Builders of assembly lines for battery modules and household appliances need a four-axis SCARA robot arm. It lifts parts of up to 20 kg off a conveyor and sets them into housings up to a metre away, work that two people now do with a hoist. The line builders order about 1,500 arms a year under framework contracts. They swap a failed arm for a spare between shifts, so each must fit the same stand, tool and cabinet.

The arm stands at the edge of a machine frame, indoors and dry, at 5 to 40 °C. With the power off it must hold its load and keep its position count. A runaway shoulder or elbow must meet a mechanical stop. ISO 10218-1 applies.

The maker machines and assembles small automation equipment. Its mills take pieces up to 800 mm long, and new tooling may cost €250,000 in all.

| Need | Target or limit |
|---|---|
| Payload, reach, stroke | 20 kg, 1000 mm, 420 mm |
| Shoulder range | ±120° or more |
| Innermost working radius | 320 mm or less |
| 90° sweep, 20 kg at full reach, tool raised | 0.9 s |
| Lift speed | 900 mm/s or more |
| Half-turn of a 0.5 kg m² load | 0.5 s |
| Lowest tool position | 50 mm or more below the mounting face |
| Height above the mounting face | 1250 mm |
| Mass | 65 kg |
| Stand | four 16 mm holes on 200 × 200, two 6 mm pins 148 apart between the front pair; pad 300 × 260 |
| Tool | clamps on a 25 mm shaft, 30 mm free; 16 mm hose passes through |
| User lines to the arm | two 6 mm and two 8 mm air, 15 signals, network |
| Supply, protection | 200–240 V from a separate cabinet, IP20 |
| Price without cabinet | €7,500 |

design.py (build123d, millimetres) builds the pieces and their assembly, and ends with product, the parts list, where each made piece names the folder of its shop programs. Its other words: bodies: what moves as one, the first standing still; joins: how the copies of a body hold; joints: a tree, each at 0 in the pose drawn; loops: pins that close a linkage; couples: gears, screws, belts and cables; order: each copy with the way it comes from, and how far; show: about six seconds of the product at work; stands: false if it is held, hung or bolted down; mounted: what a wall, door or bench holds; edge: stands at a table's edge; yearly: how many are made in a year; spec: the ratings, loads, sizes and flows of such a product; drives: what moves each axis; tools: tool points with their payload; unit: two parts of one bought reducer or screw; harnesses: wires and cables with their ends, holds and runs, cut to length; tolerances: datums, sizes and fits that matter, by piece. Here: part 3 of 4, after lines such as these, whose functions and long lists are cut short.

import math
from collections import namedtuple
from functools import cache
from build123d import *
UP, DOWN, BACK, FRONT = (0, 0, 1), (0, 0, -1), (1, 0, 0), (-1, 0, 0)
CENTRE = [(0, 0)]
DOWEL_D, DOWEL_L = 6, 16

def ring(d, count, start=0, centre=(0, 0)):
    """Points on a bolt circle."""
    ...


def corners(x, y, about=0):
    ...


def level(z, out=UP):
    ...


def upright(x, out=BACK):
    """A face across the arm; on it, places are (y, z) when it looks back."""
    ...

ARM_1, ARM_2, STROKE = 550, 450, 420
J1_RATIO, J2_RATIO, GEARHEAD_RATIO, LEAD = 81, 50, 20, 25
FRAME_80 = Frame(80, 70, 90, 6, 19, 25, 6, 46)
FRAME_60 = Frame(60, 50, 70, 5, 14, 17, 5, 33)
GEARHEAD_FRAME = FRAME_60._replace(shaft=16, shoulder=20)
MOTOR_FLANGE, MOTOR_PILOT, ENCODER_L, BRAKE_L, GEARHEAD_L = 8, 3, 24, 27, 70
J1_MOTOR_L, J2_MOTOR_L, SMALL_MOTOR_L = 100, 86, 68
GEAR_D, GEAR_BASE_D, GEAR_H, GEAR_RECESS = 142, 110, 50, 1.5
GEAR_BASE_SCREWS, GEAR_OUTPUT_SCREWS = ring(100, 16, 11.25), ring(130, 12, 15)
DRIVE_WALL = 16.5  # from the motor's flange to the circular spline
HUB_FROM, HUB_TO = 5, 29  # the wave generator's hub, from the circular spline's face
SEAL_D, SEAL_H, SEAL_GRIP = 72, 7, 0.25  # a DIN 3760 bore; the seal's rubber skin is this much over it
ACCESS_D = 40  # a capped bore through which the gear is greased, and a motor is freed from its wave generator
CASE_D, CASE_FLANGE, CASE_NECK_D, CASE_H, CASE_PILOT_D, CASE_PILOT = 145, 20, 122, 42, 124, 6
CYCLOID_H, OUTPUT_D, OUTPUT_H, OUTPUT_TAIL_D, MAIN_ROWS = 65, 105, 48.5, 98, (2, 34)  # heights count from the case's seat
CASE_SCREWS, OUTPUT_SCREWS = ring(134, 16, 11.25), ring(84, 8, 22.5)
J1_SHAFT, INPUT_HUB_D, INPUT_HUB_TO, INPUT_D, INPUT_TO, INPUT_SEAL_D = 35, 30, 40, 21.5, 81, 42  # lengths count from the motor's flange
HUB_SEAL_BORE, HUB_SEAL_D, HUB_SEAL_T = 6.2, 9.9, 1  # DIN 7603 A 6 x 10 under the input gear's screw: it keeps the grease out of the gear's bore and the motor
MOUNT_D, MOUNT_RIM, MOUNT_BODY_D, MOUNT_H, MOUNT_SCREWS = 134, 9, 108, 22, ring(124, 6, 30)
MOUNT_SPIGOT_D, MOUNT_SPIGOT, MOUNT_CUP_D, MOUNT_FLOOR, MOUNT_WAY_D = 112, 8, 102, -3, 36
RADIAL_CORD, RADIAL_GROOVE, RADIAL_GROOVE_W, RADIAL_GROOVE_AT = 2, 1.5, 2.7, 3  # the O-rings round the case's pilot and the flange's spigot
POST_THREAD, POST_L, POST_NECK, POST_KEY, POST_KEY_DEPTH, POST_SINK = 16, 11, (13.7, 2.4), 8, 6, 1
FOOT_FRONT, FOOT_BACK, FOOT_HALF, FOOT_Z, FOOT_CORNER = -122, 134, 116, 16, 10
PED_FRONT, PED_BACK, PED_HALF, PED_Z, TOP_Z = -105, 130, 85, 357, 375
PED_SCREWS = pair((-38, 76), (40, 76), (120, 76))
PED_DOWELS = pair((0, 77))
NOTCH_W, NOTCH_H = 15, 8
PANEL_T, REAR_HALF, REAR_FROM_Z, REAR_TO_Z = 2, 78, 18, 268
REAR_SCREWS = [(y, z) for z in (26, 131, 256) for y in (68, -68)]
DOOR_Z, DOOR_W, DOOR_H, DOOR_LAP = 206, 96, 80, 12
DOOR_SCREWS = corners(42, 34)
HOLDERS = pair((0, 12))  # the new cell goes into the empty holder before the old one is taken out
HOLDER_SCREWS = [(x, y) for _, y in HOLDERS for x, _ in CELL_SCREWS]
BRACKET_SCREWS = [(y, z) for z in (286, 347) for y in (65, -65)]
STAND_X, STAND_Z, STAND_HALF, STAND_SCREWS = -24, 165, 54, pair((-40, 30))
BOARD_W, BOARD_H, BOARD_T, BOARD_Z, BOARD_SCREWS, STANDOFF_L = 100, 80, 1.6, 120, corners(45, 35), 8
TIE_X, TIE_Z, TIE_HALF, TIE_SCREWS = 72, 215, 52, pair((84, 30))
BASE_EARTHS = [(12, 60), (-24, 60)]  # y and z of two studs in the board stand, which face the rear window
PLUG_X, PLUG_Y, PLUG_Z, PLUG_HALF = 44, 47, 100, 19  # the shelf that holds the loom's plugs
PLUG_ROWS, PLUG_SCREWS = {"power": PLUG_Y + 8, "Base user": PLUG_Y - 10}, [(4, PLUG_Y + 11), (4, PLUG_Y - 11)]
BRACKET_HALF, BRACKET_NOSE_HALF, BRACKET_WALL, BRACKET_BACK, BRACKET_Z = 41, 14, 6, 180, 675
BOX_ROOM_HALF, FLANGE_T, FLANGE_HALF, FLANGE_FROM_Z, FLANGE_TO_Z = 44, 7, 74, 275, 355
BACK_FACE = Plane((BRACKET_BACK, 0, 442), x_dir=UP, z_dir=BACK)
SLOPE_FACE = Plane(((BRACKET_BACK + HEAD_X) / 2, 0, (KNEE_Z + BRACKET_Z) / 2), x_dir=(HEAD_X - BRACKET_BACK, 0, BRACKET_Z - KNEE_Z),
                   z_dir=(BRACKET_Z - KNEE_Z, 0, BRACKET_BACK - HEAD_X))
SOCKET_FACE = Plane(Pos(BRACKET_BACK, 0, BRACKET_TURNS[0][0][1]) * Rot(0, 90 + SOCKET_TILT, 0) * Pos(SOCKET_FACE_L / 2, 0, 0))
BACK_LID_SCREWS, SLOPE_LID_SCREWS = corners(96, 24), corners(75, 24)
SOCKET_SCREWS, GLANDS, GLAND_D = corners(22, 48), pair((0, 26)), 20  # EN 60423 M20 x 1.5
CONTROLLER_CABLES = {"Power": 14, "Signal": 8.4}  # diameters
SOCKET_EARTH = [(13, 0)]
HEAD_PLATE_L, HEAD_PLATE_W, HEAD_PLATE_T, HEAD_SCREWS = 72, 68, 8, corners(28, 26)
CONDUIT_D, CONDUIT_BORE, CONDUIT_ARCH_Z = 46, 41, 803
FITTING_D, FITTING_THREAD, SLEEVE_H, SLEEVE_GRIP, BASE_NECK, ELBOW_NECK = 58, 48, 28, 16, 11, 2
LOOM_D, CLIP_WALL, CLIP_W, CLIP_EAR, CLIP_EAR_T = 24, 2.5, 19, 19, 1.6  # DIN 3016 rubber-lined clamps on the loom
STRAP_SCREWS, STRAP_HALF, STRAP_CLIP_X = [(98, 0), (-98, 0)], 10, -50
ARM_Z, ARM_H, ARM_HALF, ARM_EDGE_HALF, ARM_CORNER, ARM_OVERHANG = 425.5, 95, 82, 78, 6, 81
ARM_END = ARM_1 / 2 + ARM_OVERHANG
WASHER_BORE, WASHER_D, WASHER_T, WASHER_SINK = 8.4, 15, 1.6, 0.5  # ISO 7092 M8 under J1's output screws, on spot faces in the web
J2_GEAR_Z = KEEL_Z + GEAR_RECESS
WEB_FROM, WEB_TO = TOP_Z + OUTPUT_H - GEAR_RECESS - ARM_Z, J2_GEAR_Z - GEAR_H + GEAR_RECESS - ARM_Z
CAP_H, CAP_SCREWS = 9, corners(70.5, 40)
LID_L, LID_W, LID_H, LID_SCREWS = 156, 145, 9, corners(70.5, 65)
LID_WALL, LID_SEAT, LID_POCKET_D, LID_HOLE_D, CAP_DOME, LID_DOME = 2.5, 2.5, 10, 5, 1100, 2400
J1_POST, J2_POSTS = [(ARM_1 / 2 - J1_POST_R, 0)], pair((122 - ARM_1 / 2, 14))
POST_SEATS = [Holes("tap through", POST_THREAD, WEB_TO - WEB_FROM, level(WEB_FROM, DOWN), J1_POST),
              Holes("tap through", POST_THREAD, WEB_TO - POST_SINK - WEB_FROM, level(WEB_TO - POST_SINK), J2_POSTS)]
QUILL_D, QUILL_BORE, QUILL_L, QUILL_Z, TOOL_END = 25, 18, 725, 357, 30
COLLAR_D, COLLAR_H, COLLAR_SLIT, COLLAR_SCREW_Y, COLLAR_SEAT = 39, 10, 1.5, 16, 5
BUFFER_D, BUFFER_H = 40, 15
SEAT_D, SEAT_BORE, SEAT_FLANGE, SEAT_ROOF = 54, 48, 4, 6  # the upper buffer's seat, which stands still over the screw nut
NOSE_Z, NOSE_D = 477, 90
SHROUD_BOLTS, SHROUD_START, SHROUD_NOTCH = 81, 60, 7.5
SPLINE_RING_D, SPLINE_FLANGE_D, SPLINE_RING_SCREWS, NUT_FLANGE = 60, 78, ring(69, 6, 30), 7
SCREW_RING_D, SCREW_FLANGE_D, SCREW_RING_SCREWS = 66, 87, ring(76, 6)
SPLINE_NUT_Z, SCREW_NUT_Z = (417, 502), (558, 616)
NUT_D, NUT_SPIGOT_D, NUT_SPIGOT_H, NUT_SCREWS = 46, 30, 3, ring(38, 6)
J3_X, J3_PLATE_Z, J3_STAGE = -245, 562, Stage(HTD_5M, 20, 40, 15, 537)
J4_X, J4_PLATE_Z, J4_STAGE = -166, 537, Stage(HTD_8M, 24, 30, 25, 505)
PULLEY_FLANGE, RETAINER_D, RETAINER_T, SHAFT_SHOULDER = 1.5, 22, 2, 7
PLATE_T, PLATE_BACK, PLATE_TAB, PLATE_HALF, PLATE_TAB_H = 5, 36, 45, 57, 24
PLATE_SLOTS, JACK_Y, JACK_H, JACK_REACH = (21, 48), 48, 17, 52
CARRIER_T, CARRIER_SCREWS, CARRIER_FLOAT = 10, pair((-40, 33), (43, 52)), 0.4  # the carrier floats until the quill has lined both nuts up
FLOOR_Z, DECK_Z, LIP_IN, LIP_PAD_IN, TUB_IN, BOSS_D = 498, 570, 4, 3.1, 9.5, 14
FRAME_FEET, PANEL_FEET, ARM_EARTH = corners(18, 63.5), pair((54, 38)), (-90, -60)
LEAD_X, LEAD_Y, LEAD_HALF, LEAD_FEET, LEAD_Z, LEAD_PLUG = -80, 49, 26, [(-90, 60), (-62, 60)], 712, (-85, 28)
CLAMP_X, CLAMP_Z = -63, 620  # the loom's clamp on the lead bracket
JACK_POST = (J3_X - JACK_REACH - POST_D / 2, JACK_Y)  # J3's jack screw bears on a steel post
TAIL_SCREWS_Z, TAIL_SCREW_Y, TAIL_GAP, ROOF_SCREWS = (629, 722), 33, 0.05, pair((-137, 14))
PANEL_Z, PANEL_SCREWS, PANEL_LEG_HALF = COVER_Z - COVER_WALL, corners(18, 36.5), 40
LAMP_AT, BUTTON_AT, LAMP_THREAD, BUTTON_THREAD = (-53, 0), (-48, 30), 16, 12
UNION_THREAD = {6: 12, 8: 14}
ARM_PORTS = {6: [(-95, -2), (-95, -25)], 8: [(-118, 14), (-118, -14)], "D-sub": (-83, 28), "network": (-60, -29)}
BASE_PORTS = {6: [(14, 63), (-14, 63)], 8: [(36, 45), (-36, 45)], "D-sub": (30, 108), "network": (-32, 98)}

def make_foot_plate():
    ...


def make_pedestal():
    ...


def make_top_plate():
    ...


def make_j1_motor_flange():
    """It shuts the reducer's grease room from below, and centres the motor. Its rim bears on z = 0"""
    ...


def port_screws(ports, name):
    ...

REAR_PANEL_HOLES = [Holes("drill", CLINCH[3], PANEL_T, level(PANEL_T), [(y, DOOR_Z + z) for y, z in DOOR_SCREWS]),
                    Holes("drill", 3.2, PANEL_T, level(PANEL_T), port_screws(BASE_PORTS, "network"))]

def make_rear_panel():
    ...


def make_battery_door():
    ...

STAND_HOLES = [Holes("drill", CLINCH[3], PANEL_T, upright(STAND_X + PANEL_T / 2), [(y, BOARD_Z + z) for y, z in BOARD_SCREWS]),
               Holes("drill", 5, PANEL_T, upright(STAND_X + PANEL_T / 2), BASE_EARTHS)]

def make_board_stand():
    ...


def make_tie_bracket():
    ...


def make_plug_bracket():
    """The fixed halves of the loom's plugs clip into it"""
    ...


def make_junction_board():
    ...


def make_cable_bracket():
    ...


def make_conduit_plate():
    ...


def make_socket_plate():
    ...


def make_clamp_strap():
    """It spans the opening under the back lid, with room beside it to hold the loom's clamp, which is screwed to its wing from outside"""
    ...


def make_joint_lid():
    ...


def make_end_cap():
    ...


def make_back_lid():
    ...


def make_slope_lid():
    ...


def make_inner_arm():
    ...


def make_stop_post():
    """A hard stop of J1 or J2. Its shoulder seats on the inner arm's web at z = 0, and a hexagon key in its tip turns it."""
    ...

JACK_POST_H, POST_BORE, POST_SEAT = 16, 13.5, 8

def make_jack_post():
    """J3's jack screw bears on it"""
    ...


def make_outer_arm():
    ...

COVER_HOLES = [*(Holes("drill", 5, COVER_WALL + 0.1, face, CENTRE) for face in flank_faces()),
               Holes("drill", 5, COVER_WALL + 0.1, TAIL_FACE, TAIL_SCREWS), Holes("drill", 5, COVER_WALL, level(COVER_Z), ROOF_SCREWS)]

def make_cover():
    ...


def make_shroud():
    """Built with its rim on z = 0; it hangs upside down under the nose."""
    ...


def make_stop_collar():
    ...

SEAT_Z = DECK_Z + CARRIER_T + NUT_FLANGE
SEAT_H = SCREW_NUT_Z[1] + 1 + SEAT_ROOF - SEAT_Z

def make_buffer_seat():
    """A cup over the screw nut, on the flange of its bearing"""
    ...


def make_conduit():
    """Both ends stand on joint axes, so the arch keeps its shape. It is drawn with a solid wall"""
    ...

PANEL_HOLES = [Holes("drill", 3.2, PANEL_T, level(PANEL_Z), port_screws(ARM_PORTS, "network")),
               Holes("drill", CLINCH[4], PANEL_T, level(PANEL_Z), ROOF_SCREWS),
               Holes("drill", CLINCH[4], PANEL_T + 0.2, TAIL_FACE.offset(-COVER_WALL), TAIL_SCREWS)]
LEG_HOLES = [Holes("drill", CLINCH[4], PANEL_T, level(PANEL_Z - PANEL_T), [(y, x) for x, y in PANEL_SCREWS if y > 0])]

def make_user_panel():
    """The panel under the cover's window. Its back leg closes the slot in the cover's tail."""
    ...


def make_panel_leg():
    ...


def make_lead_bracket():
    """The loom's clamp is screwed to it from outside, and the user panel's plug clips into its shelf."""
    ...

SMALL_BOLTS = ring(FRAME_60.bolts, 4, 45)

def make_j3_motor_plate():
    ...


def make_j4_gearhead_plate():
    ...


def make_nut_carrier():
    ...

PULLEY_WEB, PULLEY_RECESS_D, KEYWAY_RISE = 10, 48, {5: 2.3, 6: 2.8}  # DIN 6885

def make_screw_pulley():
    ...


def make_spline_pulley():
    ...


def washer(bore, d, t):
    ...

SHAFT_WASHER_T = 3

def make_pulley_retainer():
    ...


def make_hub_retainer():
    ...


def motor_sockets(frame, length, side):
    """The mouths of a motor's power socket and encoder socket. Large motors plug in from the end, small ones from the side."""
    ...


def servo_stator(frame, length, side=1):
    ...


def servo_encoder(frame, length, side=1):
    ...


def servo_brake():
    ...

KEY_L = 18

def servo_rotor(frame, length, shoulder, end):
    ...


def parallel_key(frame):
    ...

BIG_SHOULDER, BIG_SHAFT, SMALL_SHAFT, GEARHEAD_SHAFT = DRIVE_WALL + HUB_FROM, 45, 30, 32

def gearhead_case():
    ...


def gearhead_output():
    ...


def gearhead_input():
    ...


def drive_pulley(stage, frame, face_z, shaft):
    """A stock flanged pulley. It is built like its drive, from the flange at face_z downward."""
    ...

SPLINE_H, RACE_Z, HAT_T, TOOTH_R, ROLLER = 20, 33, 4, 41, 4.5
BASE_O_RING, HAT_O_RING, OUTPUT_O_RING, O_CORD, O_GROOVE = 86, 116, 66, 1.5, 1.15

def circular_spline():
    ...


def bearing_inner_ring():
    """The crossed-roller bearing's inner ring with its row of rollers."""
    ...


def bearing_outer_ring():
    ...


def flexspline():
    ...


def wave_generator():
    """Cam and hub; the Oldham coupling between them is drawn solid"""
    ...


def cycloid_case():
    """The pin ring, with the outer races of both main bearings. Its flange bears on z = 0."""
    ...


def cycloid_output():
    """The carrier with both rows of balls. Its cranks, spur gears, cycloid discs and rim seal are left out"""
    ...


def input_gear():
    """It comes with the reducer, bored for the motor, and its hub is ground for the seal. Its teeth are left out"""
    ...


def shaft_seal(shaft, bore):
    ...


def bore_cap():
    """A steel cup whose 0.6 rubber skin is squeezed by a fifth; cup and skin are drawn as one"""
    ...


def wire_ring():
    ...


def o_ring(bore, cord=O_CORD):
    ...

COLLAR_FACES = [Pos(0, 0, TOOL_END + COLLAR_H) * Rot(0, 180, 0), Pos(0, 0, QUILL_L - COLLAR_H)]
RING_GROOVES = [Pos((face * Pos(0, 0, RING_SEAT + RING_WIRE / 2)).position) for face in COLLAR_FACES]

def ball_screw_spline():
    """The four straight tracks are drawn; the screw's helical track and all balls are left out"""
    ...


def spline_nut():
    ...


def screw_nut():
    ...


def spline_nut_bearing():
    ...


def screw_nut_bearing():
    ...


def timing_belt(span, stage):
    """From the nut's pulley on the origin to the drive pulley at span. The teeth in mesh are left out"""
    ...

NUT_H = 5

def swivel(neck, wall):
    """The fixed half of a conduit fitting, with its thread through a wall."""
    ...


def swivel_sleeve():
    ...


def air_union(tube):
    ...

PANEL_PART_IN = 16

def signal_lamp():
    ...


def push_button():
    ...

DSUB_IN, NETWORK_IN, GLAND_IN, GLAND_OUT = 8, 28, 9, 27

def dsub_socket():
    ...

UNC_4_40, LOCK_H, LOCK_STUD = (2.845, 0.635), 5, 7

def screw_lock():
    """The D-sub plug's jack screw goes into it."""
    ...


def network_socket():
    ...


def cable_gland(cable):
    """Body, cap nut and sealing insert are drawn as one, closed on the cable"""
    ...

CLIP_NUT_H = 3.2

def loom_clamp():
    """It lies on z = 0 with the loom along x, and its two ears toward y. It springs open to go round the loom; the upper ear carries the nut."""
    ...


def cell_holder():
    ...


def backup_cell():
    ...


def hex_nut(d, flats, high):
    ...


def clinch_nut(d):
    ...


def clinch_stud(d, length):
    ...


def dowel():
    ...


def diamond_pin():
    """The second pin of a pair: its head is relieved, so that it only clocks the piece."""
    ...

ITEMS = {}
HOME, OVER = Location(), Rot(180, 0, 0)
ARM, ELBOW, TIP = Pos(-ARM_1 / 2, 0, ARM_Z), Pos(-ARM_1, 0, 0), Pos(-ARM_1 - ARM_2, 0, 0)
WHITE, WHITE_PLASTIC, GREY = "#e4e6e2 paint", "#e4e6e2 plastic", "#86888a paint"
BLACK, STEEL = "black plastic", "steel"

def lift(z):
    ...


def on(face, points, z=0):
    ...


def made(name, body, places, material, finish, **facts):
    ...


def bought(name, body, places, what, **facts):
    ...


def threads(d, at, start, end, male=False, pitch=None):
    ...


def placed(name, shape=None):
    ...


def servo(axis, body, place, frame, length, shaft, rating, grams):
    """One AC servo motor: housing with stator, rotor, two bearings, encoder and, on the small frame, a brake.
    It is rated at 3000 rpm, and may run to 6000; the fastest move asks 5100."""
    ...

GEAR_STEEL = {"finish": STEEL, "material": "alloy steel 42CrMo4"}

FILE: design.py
def joint_fittings(axis, body, output, screws, size, motor, seal, seal_size, seal_grams, heads=0):
    """What J1 and J2 both have: screws and a cap on the far side of the inner arm's web, the motor's screws and the shaft seal.
    heads: how far the screws' heads stand off the web."""
    web = output * lift(WEB_TO - WEB_FROM - GEAR_RECESS)
    bought(f"{axis} bore cap", "inner arm", [web], f"rubber-coated sealing cap {ACCESS_D} x {SEAL_H}", finish="black rubber", material="rubber NBR", grams=14)
    bought(f"{axis} output screw", "inner arm", on(web, screws, heads), f"ISO4762 M{size}x25")
    bought(f"{axis} motor screw", body, on(motor * OVER, ring(FRAME_80.bolts, 4, 45), MOTOR_FLANGE), "ISO4762 M6x16")
    bought(f"{axis} shaft seal", body, [seal * lift(-SEAL_H)], f"radial shaft seal {seal_size[0]}x{seal_size[1]}x{SEAL_H}, rubber-cased", finish="brown rubber", material="rubber FKM", grams=seal_grams)


def shoulder_drive():
    """J1: the cycloidal unit on the top plate, and its motor on a flange below."""
    unit = f"cycloidal reducer, RV type, size 20E, ratio {J1_RATIO}, with input gear and angular contact main bearings for 882 N m of tilt"
    seat, flange, motor = lift(TOP_Z), lift(PED_Z), lift(PED_Z - MOUNT_H) * Rot(0, 0, 90)
    bought("J1 reducer case", "base", [seat], unit, **{**GEAR_STEEL, "finish": "blackened steel"}, grams=1750)
    bought("J1 reducer output", "inner arm", [seat], unit, **GEAR_STEEL, grams=2950, threads=threads(8, OUTPUT_SCREWS, OUTPUT_H, OUTPUT_H - 19))
    bought("J1 input gear", "J1 rotor", [motor], unit, **GEAR_STEEL, grams=220)
    made("J1 motor flange", "base", [flange], "aluminium 6061-T6", "aluminium")
    for name, place, d in (("case", seat * lift(-RADIAL_GROOVE_AT), CASE_PILOT_D), ("flange", flange * lift(RADIAL_GROOVE_AT), MOUNT_SPIGOT_D)):
        bought(f"J1 {name} O-ring", "base", [place], f"ORING {d - 2 * RADIAL_GROOVE:g}x{RADIAL_CORD}")
    bought("J1 output O-ring", "inner arm", [seat * lift(OUTPUT_H - O_GROOVE / 2)], f"ORING {OUTPUT_O_RING}x{O_CORD}")
    bought("J1 case screw", "base", on(seat, CASE_SCREWS, CASE_FLANGE), "ISO4762 M6x30")
    bought("J1 flange screw", "base", on(flange * OVER, MOUNT_SCREWS, MOUNT_RIM), "ISO4762 M4x16")
    bought("J1 hub sealing washer", "J1 rotor", [motor * lift(INPUT_TO)], "copper sealing washer DIN 7603 A 6 x 10", finish="copper", material="copper")
    bought("J1 hub screw, thread lock", "J1 rotor", [motor * lift(INPUT_TO + HUB_SEAL_T)], "ISO4762 M6x60")
    bought("J1 output washer", "inner arm", on(HOME, OUTPUT_SCREWS, ARM_Z + WEB_TO - WASHER_SINK), "hardened washer ISO 7092, size 8, 300 HV", finish="blackened steel", material="steel C45")
    joint_fittings("J1", "base", seat * lift(OUTPUT_H), OUTPUT_SCREWS, 8, motor, flange * lift(MOUNT_FLOOR), (INPUT_HUB_D, INPUT_SEAL_D), 8, WASHER_T - WASHER_SINK)
    servo("J1", "base", motor, FRAME_80, J1_MOTOR_L, J1_SHAFT, "1000 W 3.18 N m", (1850, 900, 75))
    return motor


def elbow_drive():
    """J2: the strain wave unit under the outer arm, and its motor above."""
    unit = f"strain wave reducer, hat type, size 32, ratio {J2_RATIO}, with crossed roller bearing and Oldham coupling"
    gear, turn = ELBOW * lift(J2_GEAR_Z) * OVER, Rot(0, 0, 180)
    motor = gear * lift(-DRIVE_WALL) * turn
    bought("J2 circular spline", "outer arm", [gear], unit, **GEAR_STEEL, grams=630, threads=threads(5, GEAR_BASE_SCREWS, 0, 12))
    bought("J2 crossed roller bearing inner ring", "outer arm", [gear], unit, **GEAR_STEEL, grams=700)
    bought("J2 crossed roller bearing outer ring", "inner arm", [gear], unit, **GEAR_STEEL, grams=1050,
           threads=threads(6, GEAR_OUTPUT_SCREWS, GEAR_H - HAT_T, GEAR_H - HAT_T - 15))
    bought("J2 flexspline", "inner arm", [gear], unit, **GEAR_STEEL, grams=280)
    bought("J2 wave generator", "J2 rotor", [gear * turn], unit, **GEAR_STEEL, grams=430)
    made("Hub retainer", "J2 rotor", [gear * lift(HUB_TO)], "mild steel S235", "blackened steel")
    bought("J2 spline O-ring", "outer arm", [gear * lift(O_GROOVE / 2)], f"ORING {BASE_O_RING}x{O_CORD}")
    bought("J2 flexspline O-ring", "inner arm", [gear * lift(GEAR_H - O_GROOVE / 2)], f"ORING {HAT_O_RING}x{O_CORD}")
    bought("J2 spline screw", "outer arm", on(gear * OVER, GEAR_BASE_SCREWS, DRIVE_WALL - 6.5), "ISO4762 M5x20")
    bought("J2 hub screw, thread lock", "J2 rotor", [gear * lift(HUB_TO + SHAFT_WASHER_T)], "ISO4762 M6x16")
    joint_fittings("J2", "outer arm", gear * lift(GEAR_H), GEAR_OUTPUT_SCREWS, 6, motor, gear, (FRAME_80.shoulder, SEAL_D), 45)
    servo("J2", "outer arm", motor, FRAME_80, J2_MOTOR_L, BIG_SHAFT, "750 W 2.39 N m", (1500, 720, 75))
    return motor


def locating_pins(where, body, places):
    bought(f"{where} dowel", body, places[:1], f"ISO2338 {DOWEL_D}x{DOWEL_L}")
    bought(f"{where} diamond pin", body, places[1:], f"diamond locating pin {DOWEL_D} x {DOWEL_L}", finish=STEEL, material="bearing steel 100Cr6")


def behind_sheet(place, holes, more=0):
    """Places for nuts on the far face of a sheet's holes."""
    return [place * p * OVER for p in on(holes.face, holes.at, -PANEL_T - more)]

def user_ports(where, body, face, ports):
    """Air unions, D-sub and network socket in a panel whose outside is face."""
    for tube, thread in UNION_THREAD.items():
        bought(f"{where} air union {tube} mm", body, on(face, ports[tube]), f"push-in bulkhead union for {tube} mm tube", finish="nickel", material="brass",
               grams=3 * tube, threads=threads(thread, CENTRE, 0, -12, True, 1))
        bought(f"{where} union nut M{thread}", body, [p * OVER for p in on(face, ports[tube], -PANEL_T)], f"ISO4035 M{thread}x1")
    bought(f"{where} user socket", body, on(face, [ports["D-sub"]]), "D-sub 15 panel socket, solder cups", finish="nickel", material="steel", grams=10)
    bought(f"{where} network socket", body, on(face, [ports["network"]]), "RJ45 Cat6 panel coupler", finish="nickel", material="zinc", grams=18)
    locks, screws = port_screws(ports, "D-sub"), port_screws(ports, "network")
    bought(f"{where} screw lock", body, [p * Rot(0, 0, 30) for p in on(face, locks, 1)], "D-sub jack post, 4-40 UNC inside, M3 stud", finish="nickel", material="brass",
           threads=threads(3, CENTRE, 0, -LOCK_STUD, True) + threads(UNC_4_40[0], CENTRE, LOCK_H, 0.8, pitch=UNC_4_40[1]))
    bought(f"{where} port screw", body, on(face, screws, 1.5), "ISO7380 M3x8")
    bought(f"{where} port nut", body, [p * OVER * Rot(0, 0, 30) for p in on(face, locks + screws, -PANEL_T)], "ISO4032 M3")


# ---- base
REAR = upright(PED_BACK).location
DOOR = REAR * Pos(0, DOOR_Z, PANEL_T)
BOARD = upright(STAND_X - PANEL_T / 2 + STANDOFF_L).location * Pos(0, BOARD_Z, 0)
made("Foot plate", "base", [HOME], "aluminium 6061-T6", "aluminium")
made("Pedestal", "base", [HOME], "aluminium 6063-T6", WHITE)
made("Top plate", "base", [HOME], "aluminium 6061-T6", "aluminium")
made("Rear panel", "base", [REAR], "steel DC01", WHITE)
made("Battery door", "base", [DOOR], "steel DC01", WHITE)
made("Board stand", "base", [HOME], "galvanised steel DX51D", "zinc steel")
made("Tie bracket", "base", [HOME], "galvanised steel DX51D", "zinc steel")
made("Plug bracket", "base", [Pos(0, PLUG_Y, 0)], "galvanised steel DX51D", "zinc steel")
bought("Plug bracket screw", "base", on(HOME, PLUG_SCREWS, FOOT_Z + PANEL_T), "ISO4762 M5x10")
made("Junction board", "base", [BOARD], "FR4", "green")
bought("Foot screw", "base", on(level(9, DOWN), PED_SCREWS), "ISO4762 M8x25")
locating_pins("Foot", "base", on(HOME, PED_DOWELS, FOOT_Z - DOWEL_L / 2))
bought("Top plate screw", "base", on(HOME, PED_SCREWS, TOP_Z - NOTCH_H), "ISO4762 M8x25", finish="zinc steel")
locating_pins("Top", "base", on(HOME, PED_DOWELS, PED_Z - 9))
bought("Stand screw", "base", on(HOME, STAND_SCREWS, FOOT_Z + PANEL_T), "ISO4762 M5x10")
bought("Tie bracket screw", "base", on(level(PED_Z - PANEL_T, DOWN), TIE_SCREWS), "ISO4762 M5x10")
bought("Board standoff", "base", on(BOARD, BOARD_SCREWS, -STANDOFF_L), f"STANDOFF M3x{STANDOFF_L}")
bought("Board screw", "base", on(BOARD, BOARD_SCREWS, BOARD_T), "ISO7380 M3x6")
bought("Base earth stud", "base", on(STAND_HOLES[1].face, BASE_EARTHS, -PANEL_T), "STUD M5x12")
bought("Base earth washer", "base", on(STAND_HOLES[1].face, BASE_EARTHS), "ISO7089 M5")
bought("Base earth nut", "base", on(STAND_HOLES[1].face, BASE_EARTHS, 1), "ISO4032 M5")
bought("Rear panel screw", "base", on(REAR, REAR_SCREWS, PANEL_T), "ISO7380 M4x10")
bought("Door clinch nut", "base", behind_sheet(REAR, REAR_PANEL_HOLES[0]), "CLINCH M3")
bought("Door screw", "base", on(DOOR, DOOR_SCREWS, PANEL_T), "ISO7380 M3x6")
bought("Cell holder", "base", on(DOOR * OVER, HOLDERS), "AA cell holder with leads", finish=BLACK, material="PP", grams=7)
bought("Backup cell", "base", on(DOOR * OVER, HOLDERS[:1]), "primary lithium cell ER14505 3.6 V, encoder backup", finish="#6a3fa0 plastic", material="steel", grams=18)
bought("Holder screw", "base", on(DOOR, HOLDER_SCREWS, PANEL_T), "ISO7380 M3x8")
bought("Holder nut", "base", on(DOOR * OVER, HOLDER_SCREWS, 2), "ISO4032 M3")
user_ports("Base", "base", REAR * lift(PANEL_T), BASE_PORTS)
J1_MOTOR = shoulder_drive()

# ---- cable bracket and conduit
HEAD_Z = BRACKET_Z + HEAD_PLATE_T
made("Cable bracket", "base", [HOME], "aluminium A356", WHITE)
made("Conduit plate", "base", [lift(BRACKET_Z)], "aluminium 6061-T6", WHITE)
made("Socket plate", "base", [SOCKET_FACE.location], "steel DC01", WHITE)
made("Back lid", "base", [BACK_FACE.location], "PC-ABS", WHITE_PLASTIC)
made("Slope lid", "base", [SLOPE_FACE.location], "PC-ABS", WHITE_PLASTIC)
bought("Bracket screw", "base", on(REAR, BRACKET_SCREWS, FLANGE_T - 1), "ISO7380 M5x16")
bought("Conduit plate screw", "base", on(HOME, HEAD_SCREWS, HEAD_Z - 4), "ISO7380 M4x10")
bought("Socket plate screw", "base", on(SOCKET_FACE, SOCKET_SCREWS, PANEL_T), "ISO7380 M4x8")
bought("Bracket lid screw", "base", on(BACK_FACE, BACK_LID_SCREWS, LID_SEAT) + on(SLOPE_FACE, SLOPE_LID_SCREWS, LID_SEAT), "ISO7380 M4x8")
for (use, cable), at in zip(CONTROLLER_CABLES.items(), GLANDS):
    bought(f"{use} gland", "base", on(SOCKET_FACE, [at], PANEL_T), f"EMC cable gland M{GLAND_D}x1.5 with screen contact, for a cable of {cable}", finish="nickel", material="brass",
           grams=45, threads=threads(GLAND_D, CENTRE, 0, -GLAND_IN, True, 1.5))
bought("Gland nut", "base", on(SOCKET_FACE, GLANDS, -NUT_H), f"EMC lock nut M{GLAND_D}x1.5", finish="nickel", material="brass", threads=threads(GLAND_D, CENTRE, 0, NUT_H, pitch=1.5))
made("Clamp strap", "base", [BACK_FACE.location], "galvanised steel DX51D", "zinc steel")
bought("Strap screw", "base", on(BACK_FACE, STRAP_SCREWS, PANEL_T), "ISO7380 M4x8")
bought("Socket earth stud", "base", [p * OVER for p in on(SOCKET_FACE, SOCKET_EARTH, PANEL_T)], "STUD M4x10")
bought("Socket earth washer", "base", [p * OVER for p in on(SOCKET_FACE, SOCKET_EARTH)], "ISO7089 M4")
bought("Socket earth nut", "base", [p * OVER for p in on(SOCKET_FACE, SOCKET_EARTH, -0.8)], "ISO4032 M4")
for where, body, face, neck, wall in (("Base", "base", lift(HEAD_Z), BASE_NECK, HEAD_PLATE_T), ("Elbow", "outer arm", ELBOW * lift(PANEL_Z), ELBOW_NECK, PANEL_T)):
    unit, nylon = f"swivel conduit fitting M48, neck {neck}", {"finish": BLACK, "material": "PA6"}
    bought(f"{where} swivel", body, [face], unit, **nylon, threads=threads(FITTING_THREAD, CENTRE, 0, -wall - NUT_H, True, 1.5))
    bought(f"{where} swivel sleeve", "conduit", [face * lift(neck)], unit, **nylon)
    bought(f"{where} swivel nut", body, [face * lift(-wall - NUT_H)], "ring lock nut M48x1.5", **nylon, threads=threads(FITTING_THREAD, CENTRE, 0, NUT_H, pitch=1.5))
bought("Conduit", "conduit", [HOME], f"flexible polyamide conduit {CONDUIT_D} x {CONDUIT_BORE}", finish="#2b2b2b plastic", material="PA6", grams=330)

# ---- inner arm
ARM_ENDS = [ARM * upright(ARM_END).location, ARM * upright(-ARM_END, FRONT).location]
ARM_LIDS = [lift(ARM_Z + ARM_H / 2), ELBOW * lift(ARM_Z - ARM_H / 2) * OVER]
POSTS = [ARM * p for seat in POST_SEATS for p in on(seat.face, seat.at)]
made("Inner arm", "inner arm", [ARM], "aluminium 6063-T6", WHITE,
     threads=threads(POST_THREAD, J1_POST, WEB_FROM, WEB_TO) + threads(POST_THREAD, J2_POSTS, WEB_TO - POST_SINK, WEB_FROM))
made("End cap", "inner arm", ARM_ENDS, "PC-ABS", WHITE_PLASTIC)
made("Joint lid", "inner arm", ARM_LIDS, "PC-ABS", WHITE_PLASTIC)
made("Stop post", "inner arm", POSTS, "alloy steel 42CrMo4", "zinc steel", threads=threads(POST_THREAD, CENTRE, -POST_NECK[1], -POST_L, True))
bought("End cap screw", "inner arm", [p for end in ARM_ENDS for p in on(end, CAP_SCREWS, LID_SEAT)], "ISO7380 M4x10")
bought("Joint lid screw", "inner arm", [p for face in ARM_LIDS for p in on(face, LID_SCREWS, LID_SEAT)], "ISO7380 M4x8")

# ---- outer arm
J2_MOTOR = elbow_drive()
PANEL, LEGS = ELBOW * lift(PANEL_Z), [ELBOW * Rot(0, 0, turn) for turn in (90, -90)]
made("Outer arm", "outer arm", [ELBOW], "aluminium A356", GREY)
made("Cover", "outer arm", [ELBOW], "PC-ABS V0", WHITE_PLASTIC)
made("Shroud", "outer arm", [TIP * lift(NOSE_Z) * OVER], "PC-ABS", WHITE_PLASTIC)
made("User panel", "outer arm", [ELBOW], "steel DC01", WHITE)
made("Panel leg", "outer arm", LEGS, "galvanised steel DX51D", "zinc steel")
made("Nut carrier", "outer arm", [TIP * lift(DECK_Z)], "aluminium 6061-T6", "aluminium")
bought("Panel clinch nut", "outer arm", behind_sheet(ELBOW, PANEL_HOLES[1]) + behind_sheet(ELBOW, PANEL_HOLES[2], TAIL_GAP), "CLINCH M4")
bought("Leg clinch nut", "outer arm", [p for leg in LEGS for p in behind_sheet(leg, LEG_HOLES[0])], "CLINCH M4")
CLIPS = [BACK_FACE.location * OVER * Pos(STRAP_CLIP_X, 0, 0), ELBOW * Plane((CLAMP_X, LEAD_Y - PANEL_T / 2, CLAMP_Z), x_dir=FRONT, z_dir=(0, -1, 0)).location]
bought("Loom clamp", ["base", "outer arm"], CLIPS, f"rubber-lined cable clamp DIN 3016, {LOOM_D} x 15, with captive M4 nut", finish="black rubber", material="steel", grams=22,
       threads=threads(4, [(0, CLIP_EAR)], CLIP_EAR_T, CLIP_EAR_T + CLIP_NUT_H))
bought("Loom clamp screw, thread lock", ["base", "outer arm"], [p * Pos(0, CLIP_EAR, -PANEL_T) * OVER for p in CLIPS], "ISO4762 M4x8")
bought("Frame screw", "outer arm", on(ELBOW, FRAME_FEET, DECK_Z + PANEL_T), "ISO4762 M5x10")
bought("Panel foot screw", "outer arm", on(ELBOW, PANEL_FEET, DECK_Z + PANEL_T), "ISO4762 M5x10")
bought("Panel screw", "outer arm", on(PANEL, PANEL_SCREWS), "ISO7380 M4x8")
bought("Cover screw", "outer arm", [ELBOW * p for holes in COVER_HOLES for p in on(holes.face, holes.at)], "ISO7380 M4x10")
bought("Carrier screw", "outer arm", on(TIP, CARRIER_SCREWS, DECK_Z + CARRIER_T), "ISO4762 M6x20")
made("Jack post", "outer arm", on(ELBOW, [JACK_POST], DECK_Z), "free-cutting steel 11SMnPb30", "zinc steel")
bought("Jack post screw", "outer arm", on(ELBOW, [JACK_POST], DECK_Z + POST_SEAT), "ISO4762 M8x20", finish="zinc steel")
bought("Shroud screw", "outer arm", on(TIP * lift(NOSE_Z) * OVER, ring(SHROUD_BOLTS, 3, -SHROUD_START), LID_SEAT), "ISO4762 M3x10")
bought("Arm earth washer", "outer arm", on(ELBOW, [ARM_EARTH], DECK_Z), "ISO7089 M5")
bought("Arm earth screw", "outer arm", on(ELBOW, [ARM_EARTH], DECK_Z + 1), "ISO4762 M5x10")
bought("Lamp", "outer arm", on(PANEL, [LAMP_AT]), "amber LED panel lamp 24 V 20 mA, M16", finish="#b8641a plastic", material="PC", grams=10,
       threads=threads(LAMP_THREAD, CENTRE, 0, -PANEL_PART_IN, True, 1))
bought("Lamp nut", "outer arm", [p * OVER for p in on(PANEL, [LAMP_AT], -PANEL_T)], f"ISO4035 M{LAMP_THREAD}x1")
bought("Brake release button", "outer arm", on(PANEL, [BUTTON_AT]), "momentary push button 24 V 2 A, M12", finish="nickel", material="brass", grams=10,
       threads=threads(BUTTON_THREAD, CENTRE, 0, -PANEL_PART_IN, True, 1))
bought("Button nut", "outer arm", [p * OVER for p in on(PANEL, [BUTTON_AT], -PANEL_T)], f"ISO4035 M{BUTTON_THREAD}x1")
user_ports("Arm", "outer arm", PANEL, ARM_PORTS)

# ---- J3 and J4 drives
J3_PLATE, J4_PLATE = ELBOW * Pos(J3_X, 0, J3_PLATE_Z), ELBOW * Pos(J4_X, 0, J4_PLATE_Z)
J3_MOTOR, GEARHEAD = (plate * lift(PLATE_T) * OVER for plate in (J3_PLATE, J4_PLATE))
J4_MOTOR = GEARHEAD * lift(-GEARHEAD_L)
J3_RETAINER, J4_RETAINER = J3_MOTOR * lift(SMALL_SHAFT + 1), GEARHEAD * lift(GEARHEAD_SHAFT + 1)
J3_SIDE, J4_SIDE, JACK_L = -1, 1, 20
PLANETARY = f"planetary gearbox, 60 frame, two stages, ratio {GEARHEAD_RATIO}, low backlash, 40 N m, output on taper roller bearings for 3200 N radial"
made("J3 motor plate", "outer arm", [J3_PLATE], "mild steel S235", "zinc steel")
made("J4 gearhead plate", "outer arm", [J4_PLATE], "mild steel S235", "zinc steel")
for axis, body, place, stage, frame, material, finish in (("J3", "J3 rotor", J3_MOTOR, J3_STAGE, FRAME_60, "aluminium 6061-T6", "aluminium"),
                                                          ("J4", "J4 shaft", GEARHEAD, J4_STAGE, GEARHEAD_FRAME, "steel C45", "blackened steel")):
    bought(f"{axis} drive pulley", body, [place], f"flanged timing pulley HTD {stage.tooth.pitch}M, {stage.drive} teeth, for {stage.width} wide, bore {frame.shaft} H7, keyway P9",
           finish=finish, material=material)
made("Pulley retainer", ["J3 rotor", "J4 shaft"], [J3_RETAINER, J4_RETAINER], "galvanised steel DX51D", "zinc steel")
for axis, plate, motor, retainer, body in (("J3", J3_PLATE, J3_MOTOR, J3_RETAINER, "J3 rotor"), ("J4", J4_PLATE, J4_MOTOR, J4_RETAINER, "J4 shaft")):
    servo(axis, "outer arm", motor, FRAME_60, SMALL_MOTOR_L, SMALL_SHAFT, "400 W 1.27 N m", (720, 330, 38))
    jack = plate * upright(0).location * Pos(JACK_Y, JACK_H, 0)
    bought(f"{axis} plate washer", "outer arm", on(plate, corners(*PLATE_SLOTS), PLATE_T), "ISO7089 M6")
    bought(f"{axis} plate screw", "outer arm", on(plate, corners(*PLATE_SLOTS), PLATE_T + 1.6), "ISO4762 M6x20")
    bought(f"{axis} jack screw", "outer arm", [jack * lift(JACK_L - JACK_REACH)], f"ISO4762 M4x{JACK_L}")
    bought(f"{axis} jack nut", "outer arm", [jack * lift(PLATE_T - PLATE_TAB)], "ISO4032 M4")
    bought(f"{axis} pulley screw, thread lock", body, [retainer * lift(RETAINER_T)], "ISO7380 M5x12")
bought("J3 motor screw", "outer arm", on(J3_MOTOR * OVER, SMALL_BOLTS, MOTOR_FLANGE), "ISO4762 M5x16")
bought("J4 motor screw", "outer arm", on(J4_MOTOR * OVER, SMALL_BOLTS, MOTOR_FLANGE), "ISO4762 M5x16")
bought("Gearhead screw", "outer arm", on(GEARHEAD, SMALL_BOLTS, PLATE_T), "ISO7380 M5x16")
bought("J4 gearhead", "outer arm", [GEARHEAD], PLANETARY, finish="aluminium", material="steel", grams=850,
       threads=threads(5, SMALL_BOLTS, 0, -12) + threads(5, SMALL_BOLTS, -GEARHEAD_L, 12 - GEARHEAD_L))
bought("J4 gearhead output", "J4 shaft", [GEARHEAD], PLANETARY, finish=STEEL, material="steel", grams=240, threads=threads(5, CENTRE, GEARHEAD_SHAFT, GEARHEAD_SHAFT - 16))
bought("J4 gearhead input", "J4 rotor", [GEARHEAD], PLANETARY, finish=STEEL, material="steel", grams=80)
made("Lead bracket", "outer arm", [ELBOW * Pos(LEAD_X, 0, 0) * Rot(0, 0, 90)], "galvanised steel DX51D", "zinc steel")
bought("Lead bracket screw", "outer arm", on(ELBOW, LEAD_FEET, DECK_Z + PANEL_T), "ISO4762 M5x10")
bought("Gearhead key", "J4 shaft", [GEARHEAD * lift(GEARHEAD_SHAFT)], f"parallel key DIN 6885 B 5x5x{KEY_L}", finish=STEEL, material="steel C45")


def belt_length(span, stage):
    """The pitch length, to the nearest whole tooth."""
    pitch = stage.tooth.pitch
    step = (stage.nut - stage.drive) * pitch / math.pi
    return pitch * round((2 * span + step ** 2 / (4 * span)) / pitch + (stage.nut + stage.drive) / 2)


# J4's belt is pulled with 680 N at the rated torque and 1050 N at the peak; its grade bears about 1900 N.
for axis, x, stage, grade, rubber, grams in (("J3", J3_X, J3_STAGE, "glass cords", "rubber CR", 33), ("J4", J4_X, J4_STAGE, "high-torque polyurethane with carbon cords", "TPU", 90)):
    bought(f"{axis} belt", "outer arm", [TIP * lift(stage.z)], f"timing belt HTD {stage.tooth.pitch}M, {belt_length(ARM_2 + x, stage)} long, {stage.width} wide, {grade}",
           finish="black rubber", material=rubber, grams=grams)

# ---- quill
BALL_UNIT = f"ball screw spline {QUILL_D} x {LEAD} lead, hollow, with rotary nuts on angular contact bearings"
HARD = {"finish": STEEL, "material": "bearing steel 100Cr6"}
SPLINE_FACE, SCREW_FACE = TIP * lift(SPLINE_NUT_Z[1]), TIP * lift(SCREW_NUT_Z[0]) * OVER
SPLINE_RING, SCREW_RING = TIP * lift(NOSE_Z) * OVER, TIP * lift(DECK_Z + CARRIER_T)
QUILL = TIP * lift(QUILL_Z)
COLLARS = [QUILL * face for face in COLLAR_FACES]
bought("Quill", "quill", [QUILL], BALL_UNIT, **HARD, grams=1300)
bought("Spline nut", "spline nut", [SPLINE_FACE * OVER], BALL_UNIT, **HARD, grams=700, threads=threads(4, NUT_SCREWS, 0, 8))
bought("Spline nut bearing", "outer arm", [SPLINE_RING], BALL_UNIT, **HARD, grams=320)
bought("Ball screw nut", "screw nut", [SCREW_FACE * OVER], BALL_UNIT, **HARD, grams=500, threads=threads(4, NUT_SCREWS, 0, 8))
bought("Screw nut bearing", "outer arm", [SCREW_RING], BALL_UNIT, **HARD, grams=480)
bought("Spline bearing screw", "outer arm", on(SPLINE_RING, SPLINE_RING_SCREWS, NUT_FLANGE), "ISO4762 M4x16")
bought("Nut bearing screw", "outer arm", on(SCREW_RING, SCREW_RING_SCREWS, NUT_FLANGE + SEAT_FLANGE), "ISO4762 M5x20")
made("Buffer seat", "outer arm", [TIP * lift(SEAT_Z)], "aluminium 6061-T6", "aluminium")
made("Spline pulley", "spline nut", [SPLINE_FACE], "aluminium 6061-T6", "aluminium")
made("Screw pulley", "screw nut", [SCREW_FACE], "aluminium 6061-T6", "aluminium")
bought("Spline pulley screw, thread lock", "spline nut", on(SPLINE_FACE, NUT_SCREWS, PULLEY_WEB), "ISO4762 M4x16")
bought("Nut pulley screw, thread lock", "screw nut", on(SCREW_FACE, NUT_SCREWS, PULLEY_WEB), "ISO4762 M4x16")
made("Stop collar", "quill", COLLARS, "free-cutting steel 11SMnPb30", "zinc steel")
bought("Collar screw, thread lock", "quill", [p * upright(COLLAR_SEAT).location * Pos(COLLAR_SCREW_Y, COLLAR_H / 2, 0) for p in COLLARS], "ISO4762 M3x12")
bought("Collar ring", "quill", [QUILL * p for p in RING_GROOVES], f"round wire snap ring DIN 7993 A {QUILL_D}", finish=STEEL, material="spring steel")
bought("Quill buffer", ["spline nut", "outer arm"], [TIP * lift(SPLINE_NUT_Z[0]) * OVER, TIP * lift(SEAT_Z + SEAT_H)],
       f"urethane buffer washer {QUILL_D + 1} x {BUFFER_D} x {BUFFER_H}", finish="black rubber", material="TPU")

if __name__ == "__main__":
    assembly = Compound(children=[
        *placed("Foot plate", make_foot_plate()),  # Foot plate
        *placed("Pedestal", make_pedestal()),  # Pedestal
        *placed("Top plate", make_top_plate()),  # Top plate
        *placed("Rear panel", make_rear_panel()),  # Rear panel
        *placed("Battery door", make_battery_door()),  # Battery door
        *placed("Board stand", make_board_stand()),  # Board stand
        *placed("Tie bracket", make_tie_bracket()),  # Tie bracket
        *placed("Plug bracket", make_plug_bracket()),  # Plug bracket
        *placed("Plug bracket screw"),  # Plug bracket screw
        *placed("Junction board", make_junction_board()),  # Junction board
        *placed("Foot screw"),  # Foot screw
        *placed("Foot dowel", dowel()),  # Foot dowel
        *placed("Foot diamond pin", diamond_pin()),  # Foot diamond pin
        *placed("Top plate screw"),  # Top plate screw
        *placed("Top dowel", dowel()),  # Top dowel
        *placed("Top diamond pin", diamond_pin()),  # Top diamond pin
        *placed("Stand screw"),  # Stand screw
        *placed("Tie bracket screw"),  # Tie bracket screw
        *placed("Board standoff", washer(3, 4.2, STANDOFF_L)),  # Board standoff
        *placed("Board screw"),  # Board screw
        *placed("Base earth stud", clinch_stud(5, 12)),  # Base earth stud
        *placed("Base earth washer", washer(5.3, 10, 1)),  # Base earth washer
        *placed("Base earth nut", hex_nut(5, 8, 4.7)),  # Base earth nut
        *placed("Rear panel screw"),  # Rear panel screw
        *placed("Door clinch nut", clinch_nut(3)),  # Door clinch nut
        *placed("Door screw"),  # Door screw
        *placed("Cell holder", cell_holder()),  # Cell holder
        *placed("Backup cell", backup_cell()),  # Backup cell
        *placed("Holder screw"),  # Holder screw
        *placed("Holder nut", hex_nut(3, 5.5, 2.4)),  # Holder nut
        *placed("Base air union 6 mm", air_union(6)),  # Base air union 6 mm
        *placed("Base union nut M12", hex_nut(12, 18, 6)),  # Base union nut M12
        *placed("Base air union 8 mm", air_union(8)),  # Base air union 8 mm
        *placed("Base union nut M14", hex_nut(14, 21, 7)),  # Base union nut M14
        *placed("Base user socket", dsub_socket()),  # Base user socket
        *placed("Base network socket", network_socket()),  # Base network socket
        *placed("Base screw lock", screw_lock()),  # Base screw lock
        *placed("Base port screw"),  # Base port screw
        *placed("Base port nut", hex_nut(3, 5.5, 2.4)),  # Base port nut
        *placed("J1 reducer case", cycloid_case()),  # J1 reducer case
        *placed("J1 reducer output", cycloid_output()),  # J1 reducer output
        *placed("J1 input gear", input_gear()),  # J1 input gear
        *placed("J1 motor flange", make_j1_motor_flange()),  # J1 motor flange
        *placed("J1 case O-ring", o_ring(CASE_PILOT_D - 2 * RADIAL_GROOVE, RADIAL_CORD)),  # J1 case O-ring
        *placed("J1 flange O-ring", o_ring(MOUNT_SPIGOT_D - 2 * RADIAL_GROOVE, RADIAL_CORD)),  # J1 flange O-ring
        *placed("J1 output O-ring", o_ring(OUTPUT_O_RING)),  # J1 output O-ring
        *placed("J1 shaft seal", shaft_seal(INPUT_HUB_D, INPUT_SEAL_D)),  # J1 shaft seal
        *placed("J1 bore cap", bore_cap()),  # J1 bore cap
        *placed("J1 case screw"),  # J1 case screw
        *placed("J1 flange screw"),  # J1 flange screw
        *placed("J1 output washer", washer(WASHER_BORE, WASHER_D, WASHER_T)),  # J1 output washer
        *placed("J1 output screw"),  # J1 output screw
        *placed("J1 motor screw"),  # J1 motor screw
        *placed("J1 hub sealing washer", washer(HUB_SEAL_BORE, HUB_SEAL_D, HUB_SEAL_T)),  # J1 hub sealing washer
        *placed("J1 hub screw, thread lock"),  # J1 hub screw, thread lock
        *placed("J1 motor stator", servo_stator(FRAME_80, J1_MOTOR_L)),  # J1 motor stator
        *placed("J1 motor bearing", washer(FRAME_80.shoulder, 2 * FRAME_80.shoulder, 10)),  # J1 motor bearing
        *placed("J1 encoder", servo_encoder(FRAME_80, J1_MOTOR_L)),  # J1 encoder
        *placed("J1 motor rotor", servo_rotor(FRAME_80, J1_MOTOR_L, SHAFT_SHOULDER, J1_SHAFT)),  # J1 motor rotor
        *placed("J1 motor key", parallel_key(FRAME_80)),  # J1 motor key
        *placed("Cable bracket", make_cable_bracket()),  # Cable bracket
        *placed("Conduit plate", make_conduit_plate()),  # Conduit plate
        *placed("Socket plate", make_socket_plate()),  # Socket plate
        *placed("Back lid", make_back_lid()),  # Back lid
        *placed("Slope lid", make_slope_lid()),  # Slope lid
        *placed("Bracket screw"),  # Bracket screw
        *placed("Conduit plate screw"),  # Conduit plate screw
        *placed("Socket plate screw"),  # Socket plate screw
        *placed("Bracket lid screw"),  # Bracket lid screw
        *placed("Power gland", cable_gland(CONTROLLER_CABLES["Power"])),  # Power gland
        *placed("Signal gland", cable_gland(CONTROLLER_CABLES["Signal"])),  # Signal gland
        *placed("Gland nut", hex_nut(GLAND_D, 24, NUT_H)),  # Gland nut
        *placed("Clamp strap", make_clamp_strap()),  # Clamp strap
        *placed("Strap screw"),  # Strap screw
        *placed("Socket earth stud", clinch_stud(4, 10)),  # Socket earth stud
        *placed("Socket earth washer", washer(4.3, 9, 0.8)),  # Socket earth washer
        *placed("Socket earth nut", hex_nut(4, 7, 3.2)),  # Socket earth nut
        *placed("Base swivel", swivel(BASE_NECK, HEAD_PLATE_T)),  # Base swivel
        *placed("Base swivel sleeve", swivel_sleeve()),  # Base swivel sleeve
        *placed("Base swivel nut", washer(FITTING_THREAD, 56, NUT_H)),  # Base swivel nut
        *placed("Elbow swivel", swivel(ELBOW_NECK, PANEL_T)),  # Elbow swivel
        *placed("Elbow swivel sleeve", swivel_sleeve()),  # Elbow swivel sleeve
        *placed("Elbow swivel nut", washer(FITTING_THREAD, 56, NUT_H)),  # Elbow swivel nut
        *placed("Conduit", make_conduit()),  # Conduit
        *placed("Inner arm", make_inner_arm()),  # Inner arm
        *placed("End cap", make_end_cap()),  # End cap
        *placed("Joint lid", make_joint_lid()),  # Joint lid
        *placed("Stop post", make_stop_post()),  # Stop post
        *placed("End cap screw"),  # End cap screw
        *placed("Joint lid screw"),  # Joint lid screw
        *placed("J2 circular spline", circular_spline()),  # J2 circular spline
        *placed("J2 crossed roller bearing inner ring", bearing_inner_ring()),  # J2 crossed roller bearing inner ring
        *placed("J2 crossed roller bearing outer ring", bearing_outer_ring()),  # J2 crossed roller bearing outer ring
        *placed("J2 flexspline", flexspline()),  # J2 flexspline
        *placed("J2 wave generator", wave_generator()),  # J2 wave generator
        *placed("J2 spline O-ring", o_ring(BASE_O_RING)),  # J2 spline O-ring
        *placed("J2 flexspline O-ring", o_ring(HAT_O_RING)),  # J2 flexspline O-ring
        *placed("J2 shaft seal", shaft_seal(FRAME_80.shoulder, SEAL_D)),  # J2 shaft seal
        *placed("J2 bore cap", bore_cap()),  # J2 bore cap
        *placed("J2 spline screw"),  # J2 spline screw
        *placed("J2 output screw"),  # J2 output screw
        *placed("J2 motor screw"),  # J2 motor screw
        *placed("J2 hub screw, thread lock"),  # J2 hub screw, thread lock
        *placed("J2 motor stator", servo_stator(FRAME_80, J2_MOTOR_L)),  # J2 motor stator
        *placed("J2 motor bearing", washer(FRAME_80.shoulder, 2 * FRAME_80.shoulder, 10)),  # J2 motor bearing
        *placed("J2 encoder", servo_encoder(FRAME_80, J2_MOTOR_L)),  # J2 encoder
        *placed("J2 motor rotor", servo_rotor(FRAME_80, J2_MOTOR_L, BIG_SHOULDER, BIG_SHAFT)),  # J2 motor rotor
        *placed("J2 motor key", parallel_key(FRAME_80)),  # J2 motor key
        *placed("Hub retainer", make_hub_retainer()),  # Hub retainer
        *placed("Outer arm", make_outer_arm()),  # Outer arm

        *placed("Cover", make_cover()),  # Cover
        *placed("Shroud", make_shroud()),  # Shroud
        *placed("User panel", make_user_panel()),  # User panel
        *placed("Panel leg", make_panel_leg()),  # Panel leg
        *placed("Nut carrier", make_nut_carrier()),  # Nut carrier
        *placed("Panel clinch nut", clinch_nut(4)),  # Panel clinch nut
        *placed("Leg clinch nut", clinch_nut(4)),  # Leg clinch nut
        *placed("Loom clamp", loom_clamp()),  # Loom clamp
        *placed("Loom clamp screw, thread lock"),  # Loom clamp screw, thread lock
        *placed("Frame screw"),  # Frame screw
        *placed("Panel foot screw"),  # Panel foot screw
        *placed("Panel screw"),  # Panel screw
        *placed("Cover screw"),  # Cover screw
        *placed("Carrier screw"),  # Carrier screw
        *placed("Jack post", make_jack_post()),  # Jack post
        *placed("Jack post screw"),  # Jack post screw
        *placed("Shroud screw"),  # Shroud screw
        *placed("Arm earth washer", washer(5.3, 10, 1)),  # Arm earth washer
        *placed("Arm earth screw"),  # Arm earth screw
        *placed("Lamp", signal_lamp()),  # Lamp
        *placed("Lamp nut", hex_nut(16, 24, 8)),  # Lamp nut
        *placed("Brake release button", push_button()),  # Brake release button
        *placed("Button nut", hex_nut(12, 18, 6)),  # Button nut
        *placed("Arm air union 6 mm", air_union(6)),  # Arm air union 6 mm
        *placed("Arm union nut M12", hex_nut(12, 18, 6)),  # Arm union nut M12
        *placed("Arm air union 8 mm", air_union(8)),  # Arm air union 8 mm
        *placed("Arm union nut M14", hex_nut(14, 21, 7)),  # Arm union nut M14
        *placed("Arm user socket", dsub_socket()),  # Arm user socket
        *placed("Arm network socket", network_socket()),  # Arm network socket
        *placed("Arm screw lock", screw_lock()),  # Arm screw lock
        *placed("Arm port screw"),  # Arm port screw
        *placed("Arm port nut", hex_nut(3, 5.5, 2.4)),  # Arm port nut
        *placed("J3 motor plate", make_j3_motor_plate()),  # J3 motor plate
        *placed("J4 gearhead plate", make_j4_gearhead_plate()),  # J4 gearhead plate
        *placed("J3 drive pulley", drive_pulley(J3_STAGE, FRAME_60, J3_PLATE_Z + PLATE_T, SMALL_SHAFT)),  # J3 drive pulley
        *placed("J4 drive pulley", drive_pulley(J4_STAGE, GEARHEAD_FRAME, J4_PLATE_Z + PLATE_T, GEARHEAD_SHAFT)),  # J4 drive pulley
        *placed("Pulley retainer", make_pulley_retainer()),  # Pulley retainer
        *placed("J3 brake", servo_brake()),  # J3 brake
        *placed("J3 motor stator", servo_stator(FRAME_60, SMALL_MOTOR_L, J3_SIDE)),  # J3 motor stator
        *placed("J3 motor bearing", washer(FRAME_60.shoulder, 2 * FRAME_60.shoulder, 10)),  # J3 motor bearing
        *placed("J3 encoder", servo_encoder(FRAME_60, SMALL_MOTOR_L, J3_SIDE)),  # J3 encoder
        *placed("J3 motor rotor", servo_rotor(FRAME_60, SMALL_MOTOR_L, SHAFT_SHOULDER, SMALL_SHAFT)),  # J3 motor rotor
        *placed("J3 motor key", parallel_key(FRAME_60)),  # J3 motor key
        *placed("J3 plate washer", washer(6.4, 12, 1.6)),  # J3 plate washer
        *placed("J3 plate screw"),  # J3 plate screw
        *placed("J3 jack screw"),  # J3 jack screw
        *placed("J3 jack nut", hex_nut(4, 7, 3.2)),  # J3 jack nut
        *placed("J3 pulley screw, thread lock"),  # J3 pulley screw, thread lock
        *placed("J4 brake", servo_brake()),  # J4 brake
        *placed("J4 motor stator", servo_stator(FRAME_60, SMALL_MOTOR_L, J4_SIDE)),  # J4 motor stator
        *placed("J4 motor bearing", washer(FRAME_60.shoulder, 2 * FRAME_60.shoulder, 10)),  # J4 motor bearing
        *placed("J4 encoder", servo_encoder(FRAME_60, SMALL_MOTOR_L, J4_SIDE)),  # J4 encoder
        *placed("J4 motor rotor", servo_rotor(FRAME_60, SMALL_MOTOR_L, SHAFT_SHOULDER, SMALL_SHAFT)),  # J4 motor rotor
        *placed("J4 motor key", parallel_key(FRAME_60)),  # J4 motor key
        *placed("J4 plate washer", washer(6.4, 12, 1.6)),  # J4 plate washer
        *placed("J4 plate screw"),  # J4 plate screw
        *placed("J4 jack screw"),  # J4 jack screw
        *placed("J4 jack nut", hex_nut(4, 7, 3.2)),  # J4 jack nut
        *placed("J4 pulley screw, thread lock"),  # J4 pulley screw, thread lock
        *placed("J3 motor screw"),  # J3 motor screw
        *placed("J4 motor screw"),  # J4 motor screw
        *placed("Gearhead screw"),  # Gearhead screw
        *placed("J4 gearhead", gearhead_case()),  # J4 gearhead
        *placed("J4 gearhead output", gearhead_output()),  # J4 gearhead output
        *placed("J4 gearhead input", gearhead_input()),  # J4 gearhead input
        *placed("Lead bracket", make_lead_bracket()),  # Lead bracket
        *placed("Lead bracket screw"),  # Lead bracket screw
        *placed("Gearhead key", parallel_key(GEARHEAD_FRAME)),  # Gearhead key
        *placed("J3 belt", timing_belt(ARM_2 + J3_X, J3_STAGE)),  # J3 belt
        *placed("J4 belt", timing_belt(ARM_2 + J4_X, J4_STAGE)),  # J4 belt
        *placed("Quill", ball_screw_spline()),  # Quill
        *placed("Spline nut", spline_nut()),  # Spline nut
        *placed("Spline nut bearing", spline_nut_bearing()),  # Spline nut bearing
        *placed("Ball screw nut", screw_nut()),  # Ball screw nut
        *placed("Screw nut bearing", screw_nut_bearing()),  # Screw nut bearing
        *placed("Spline bearing screw"),  # Spline bearing screw
        *placed("Nut bearing screw"),  # Nut bearing screw
        *placed("Buffer seat", make_buffer_seat()),  # Buffer seat
        *placed("Spline pulley", make_spline_pulley()),  # Spline pulley
        *placed("Screw pulley", make_screw_pulley()),  # Screw pulley
        *placed("Spline pulley screw, thread lock"),  # Spline pulley screw, thread lock
        *placed("Nut pulley screw, thread lock"),  # Nut pulley screw, thread lock
        *placed("Stop collar", make_stop_collar()),  # Stop collar
        *placed("Collar screw, thread lock"),  # Collar screw, thread lock
        *placed("Collar ring", wire_ring()),  # Collar ring
        *placed("Quill buffer", washer(QUILL_D + 1, BUFFER_D, BUFFER_H)),  # Quill buffer
    ])


# ================================================================ wiring
# The drives, the 24 V supply and the stop circuit are in the controller's cabinet. Its power and signal cables come in through the
# two glands, which grip them and earth their screens, and end in plugs of different kinds behind the rear panel.
# Its stop button takes the power off all four drives, and the brakes fall in.
# Rails:  U, V, W of each axis: 220 V from its servo drive; 6.2, 4.4, 2.5 and 2.5 A; power cable, then loose 600 V cores to each motor in the arm.
#         J1 and J2 draw 13 and 14 A for tenths of a second, which warms their cores by 1 K; their 600 V plugs have high-current contacts.
#         BK3, BK4: 24 V 0.3 A from the drives' brake outputs; power cable, then with the motors' cores. Without current the brakes hold.
#         +24V_ENC: 0.13 A from the controller on a pair of the signal cable, fused on the junction board; 15 m of cable lose 0.3 V.
#         +5V: 0.5 A from the board's converter, within 2%; the farthest encoder gets 4.8 V at least. PS1 to PS4 are the twisted RS-485 pairs.
#         VBAT: 3.6 V from the cell in either holder of the battery door, through the junction board to the encoders.
#         +24V: 20 mA from the controller; LAMP is its servo-on output, RELEASE its input for the brake release button.
#         PE: power cable to studs in the socket plate and the board stand, which is screwed to the foot plate; a wire from there to the outer arm; each motor has its own core.
#         FG: the screens of the signal cables, each on a contact of its own, earthed by the board's screws or the D-sub's shell.
# The user's 15 lines in two screened cables, the network cable and four air hoses run from the rear panel to the user panel.
# The flexing loom is crimped and tested on the bench, and plugs in at both ends. Between its two clamps it has no braid and no tie:
# its PTFE cores and thin PTFE cables lie loose and greased, so that each twists by itself over 1.6 m. Both clamps stand as far from the arch as there is room:
# the loom hangs free for 500 in the bracket, and for 250 in a swan neck over the J2 motor. If only a quarter of the arch shares J2's twist,
# that is 320 degrees a metre; the screened cables bear 360 to 490, and the motors' cores over 2000.
ENCODER_PINS = ["+5V", "GND", "PS{}+", "PS{}-", "VBAT", "GND", "FG"]
PANEL_PINS = ["LAMP", "0V", "+24V", "RELEASE", "FG"]
SIGNAL_PINS = ["+24V_ENC", "GND", *(f"PS{k}{line}" for k in (1, 2, 3, 4) for line in "+-"), *PANEL_PINS]
USER_CABLES = [[*(f"USER{n}" for n in lines), "FG"] for lines in (range(1, 9), range(9, 16))]
USER_PINS = USER_CABLES[0] + USER_CABLES[1]
DSUB_LUGS = [*range(1, 9), 16, *range(9, 16), 17]  # where each of them is soldered
COLOURS = ["red", "black", "blue", "violet", "brown", "white", "green", "yellow", "grey", "pink", "orange", "white-red", "white-blue", "white-green", "white-brown"]
MOTOR_AMPS, MOTOR_MM2, FIRST_PIN = {1: 6.2, 2: 4.4, 3: 2.5, 4: 2.5}, {1: 1, 2: 0.75, 3: 0.5, 4: 0.5}, {1: 0, 2: 0, 3: 4, 4: 10}
MOTORS = {1: (J1_MOTOR, FRAME_80, J1_MOTOR_L, 1), 2: (J2_MOTOR, FRAME_80, J2_MOTOR_L, 1),
          3: (J3_MOTOR, FRAME_60, SMALL_MOTOR_L, J3_SIDE), 4: (J4_MOTOR, FRAME_60, SMALL_MOTOR_L, J4_SIDE)}


def xyz(vector):
    return [round(v, 3) for v in vector]


def end(name, by, place, number=1, **more):
    """A cable's end on a bought piece; the cable leaves along the z of place."""
    mouth = Plane(place)
    return {"on": f"{name}-{number}", "by": by, "at": xyz(mouth.origin), "out": xyz(mouth.z_dir), "row": xyz(mouth.x_dir), **more}


def board_end(number):
    return {"board": "Junction board-1", "ref": f"J{number}", "keyed": "numbered sleeve"}


def power_end(k):
    place, frame, *size = MOTORS[k]
    return end(f"J{k} motor stator", "Mini-Fit 2x2" if frame == FRAME_80 else "Mini-Fit 2x3", place * motor_sockets(frame, *size)[0].location, keyed="numbered sleeve")


def encoder_end(k):
    place, *motor = MOTORS[k]
    return end(f"J{k} encoder", "Micro-Fit 2x4", place * motor_sockets(*motor)[1].location, keyed="numbered sleeve")


def on_gland(use, out):
    """A place on a gland's axis, out from the socket plate, and the way inward."""
    face = Plane(ITEMS[f"{use} gland"].places[0] * lift(out))
    return xyz(face.origin), xyz(-face.z_dir)


def cabinet_end(use):
    """The cable runs on to the cabinet. At its other end the crimped contacts are threaded through the gland, and then go into their housings."""
    at, inward = on_gland(use, GLAND_OUT + 3)
    return {"by": "open", "at": at, "out": inward}


def threaded_first(plug):
    return {**plug, "fitted_in_place": True}


def gland_hold(use):
    at, inward = on_gland(use, (GLAND_OUT - GLAND_IN) / 2)
    return {"by": f"{use} gland-1", "at": at, "along": inward}
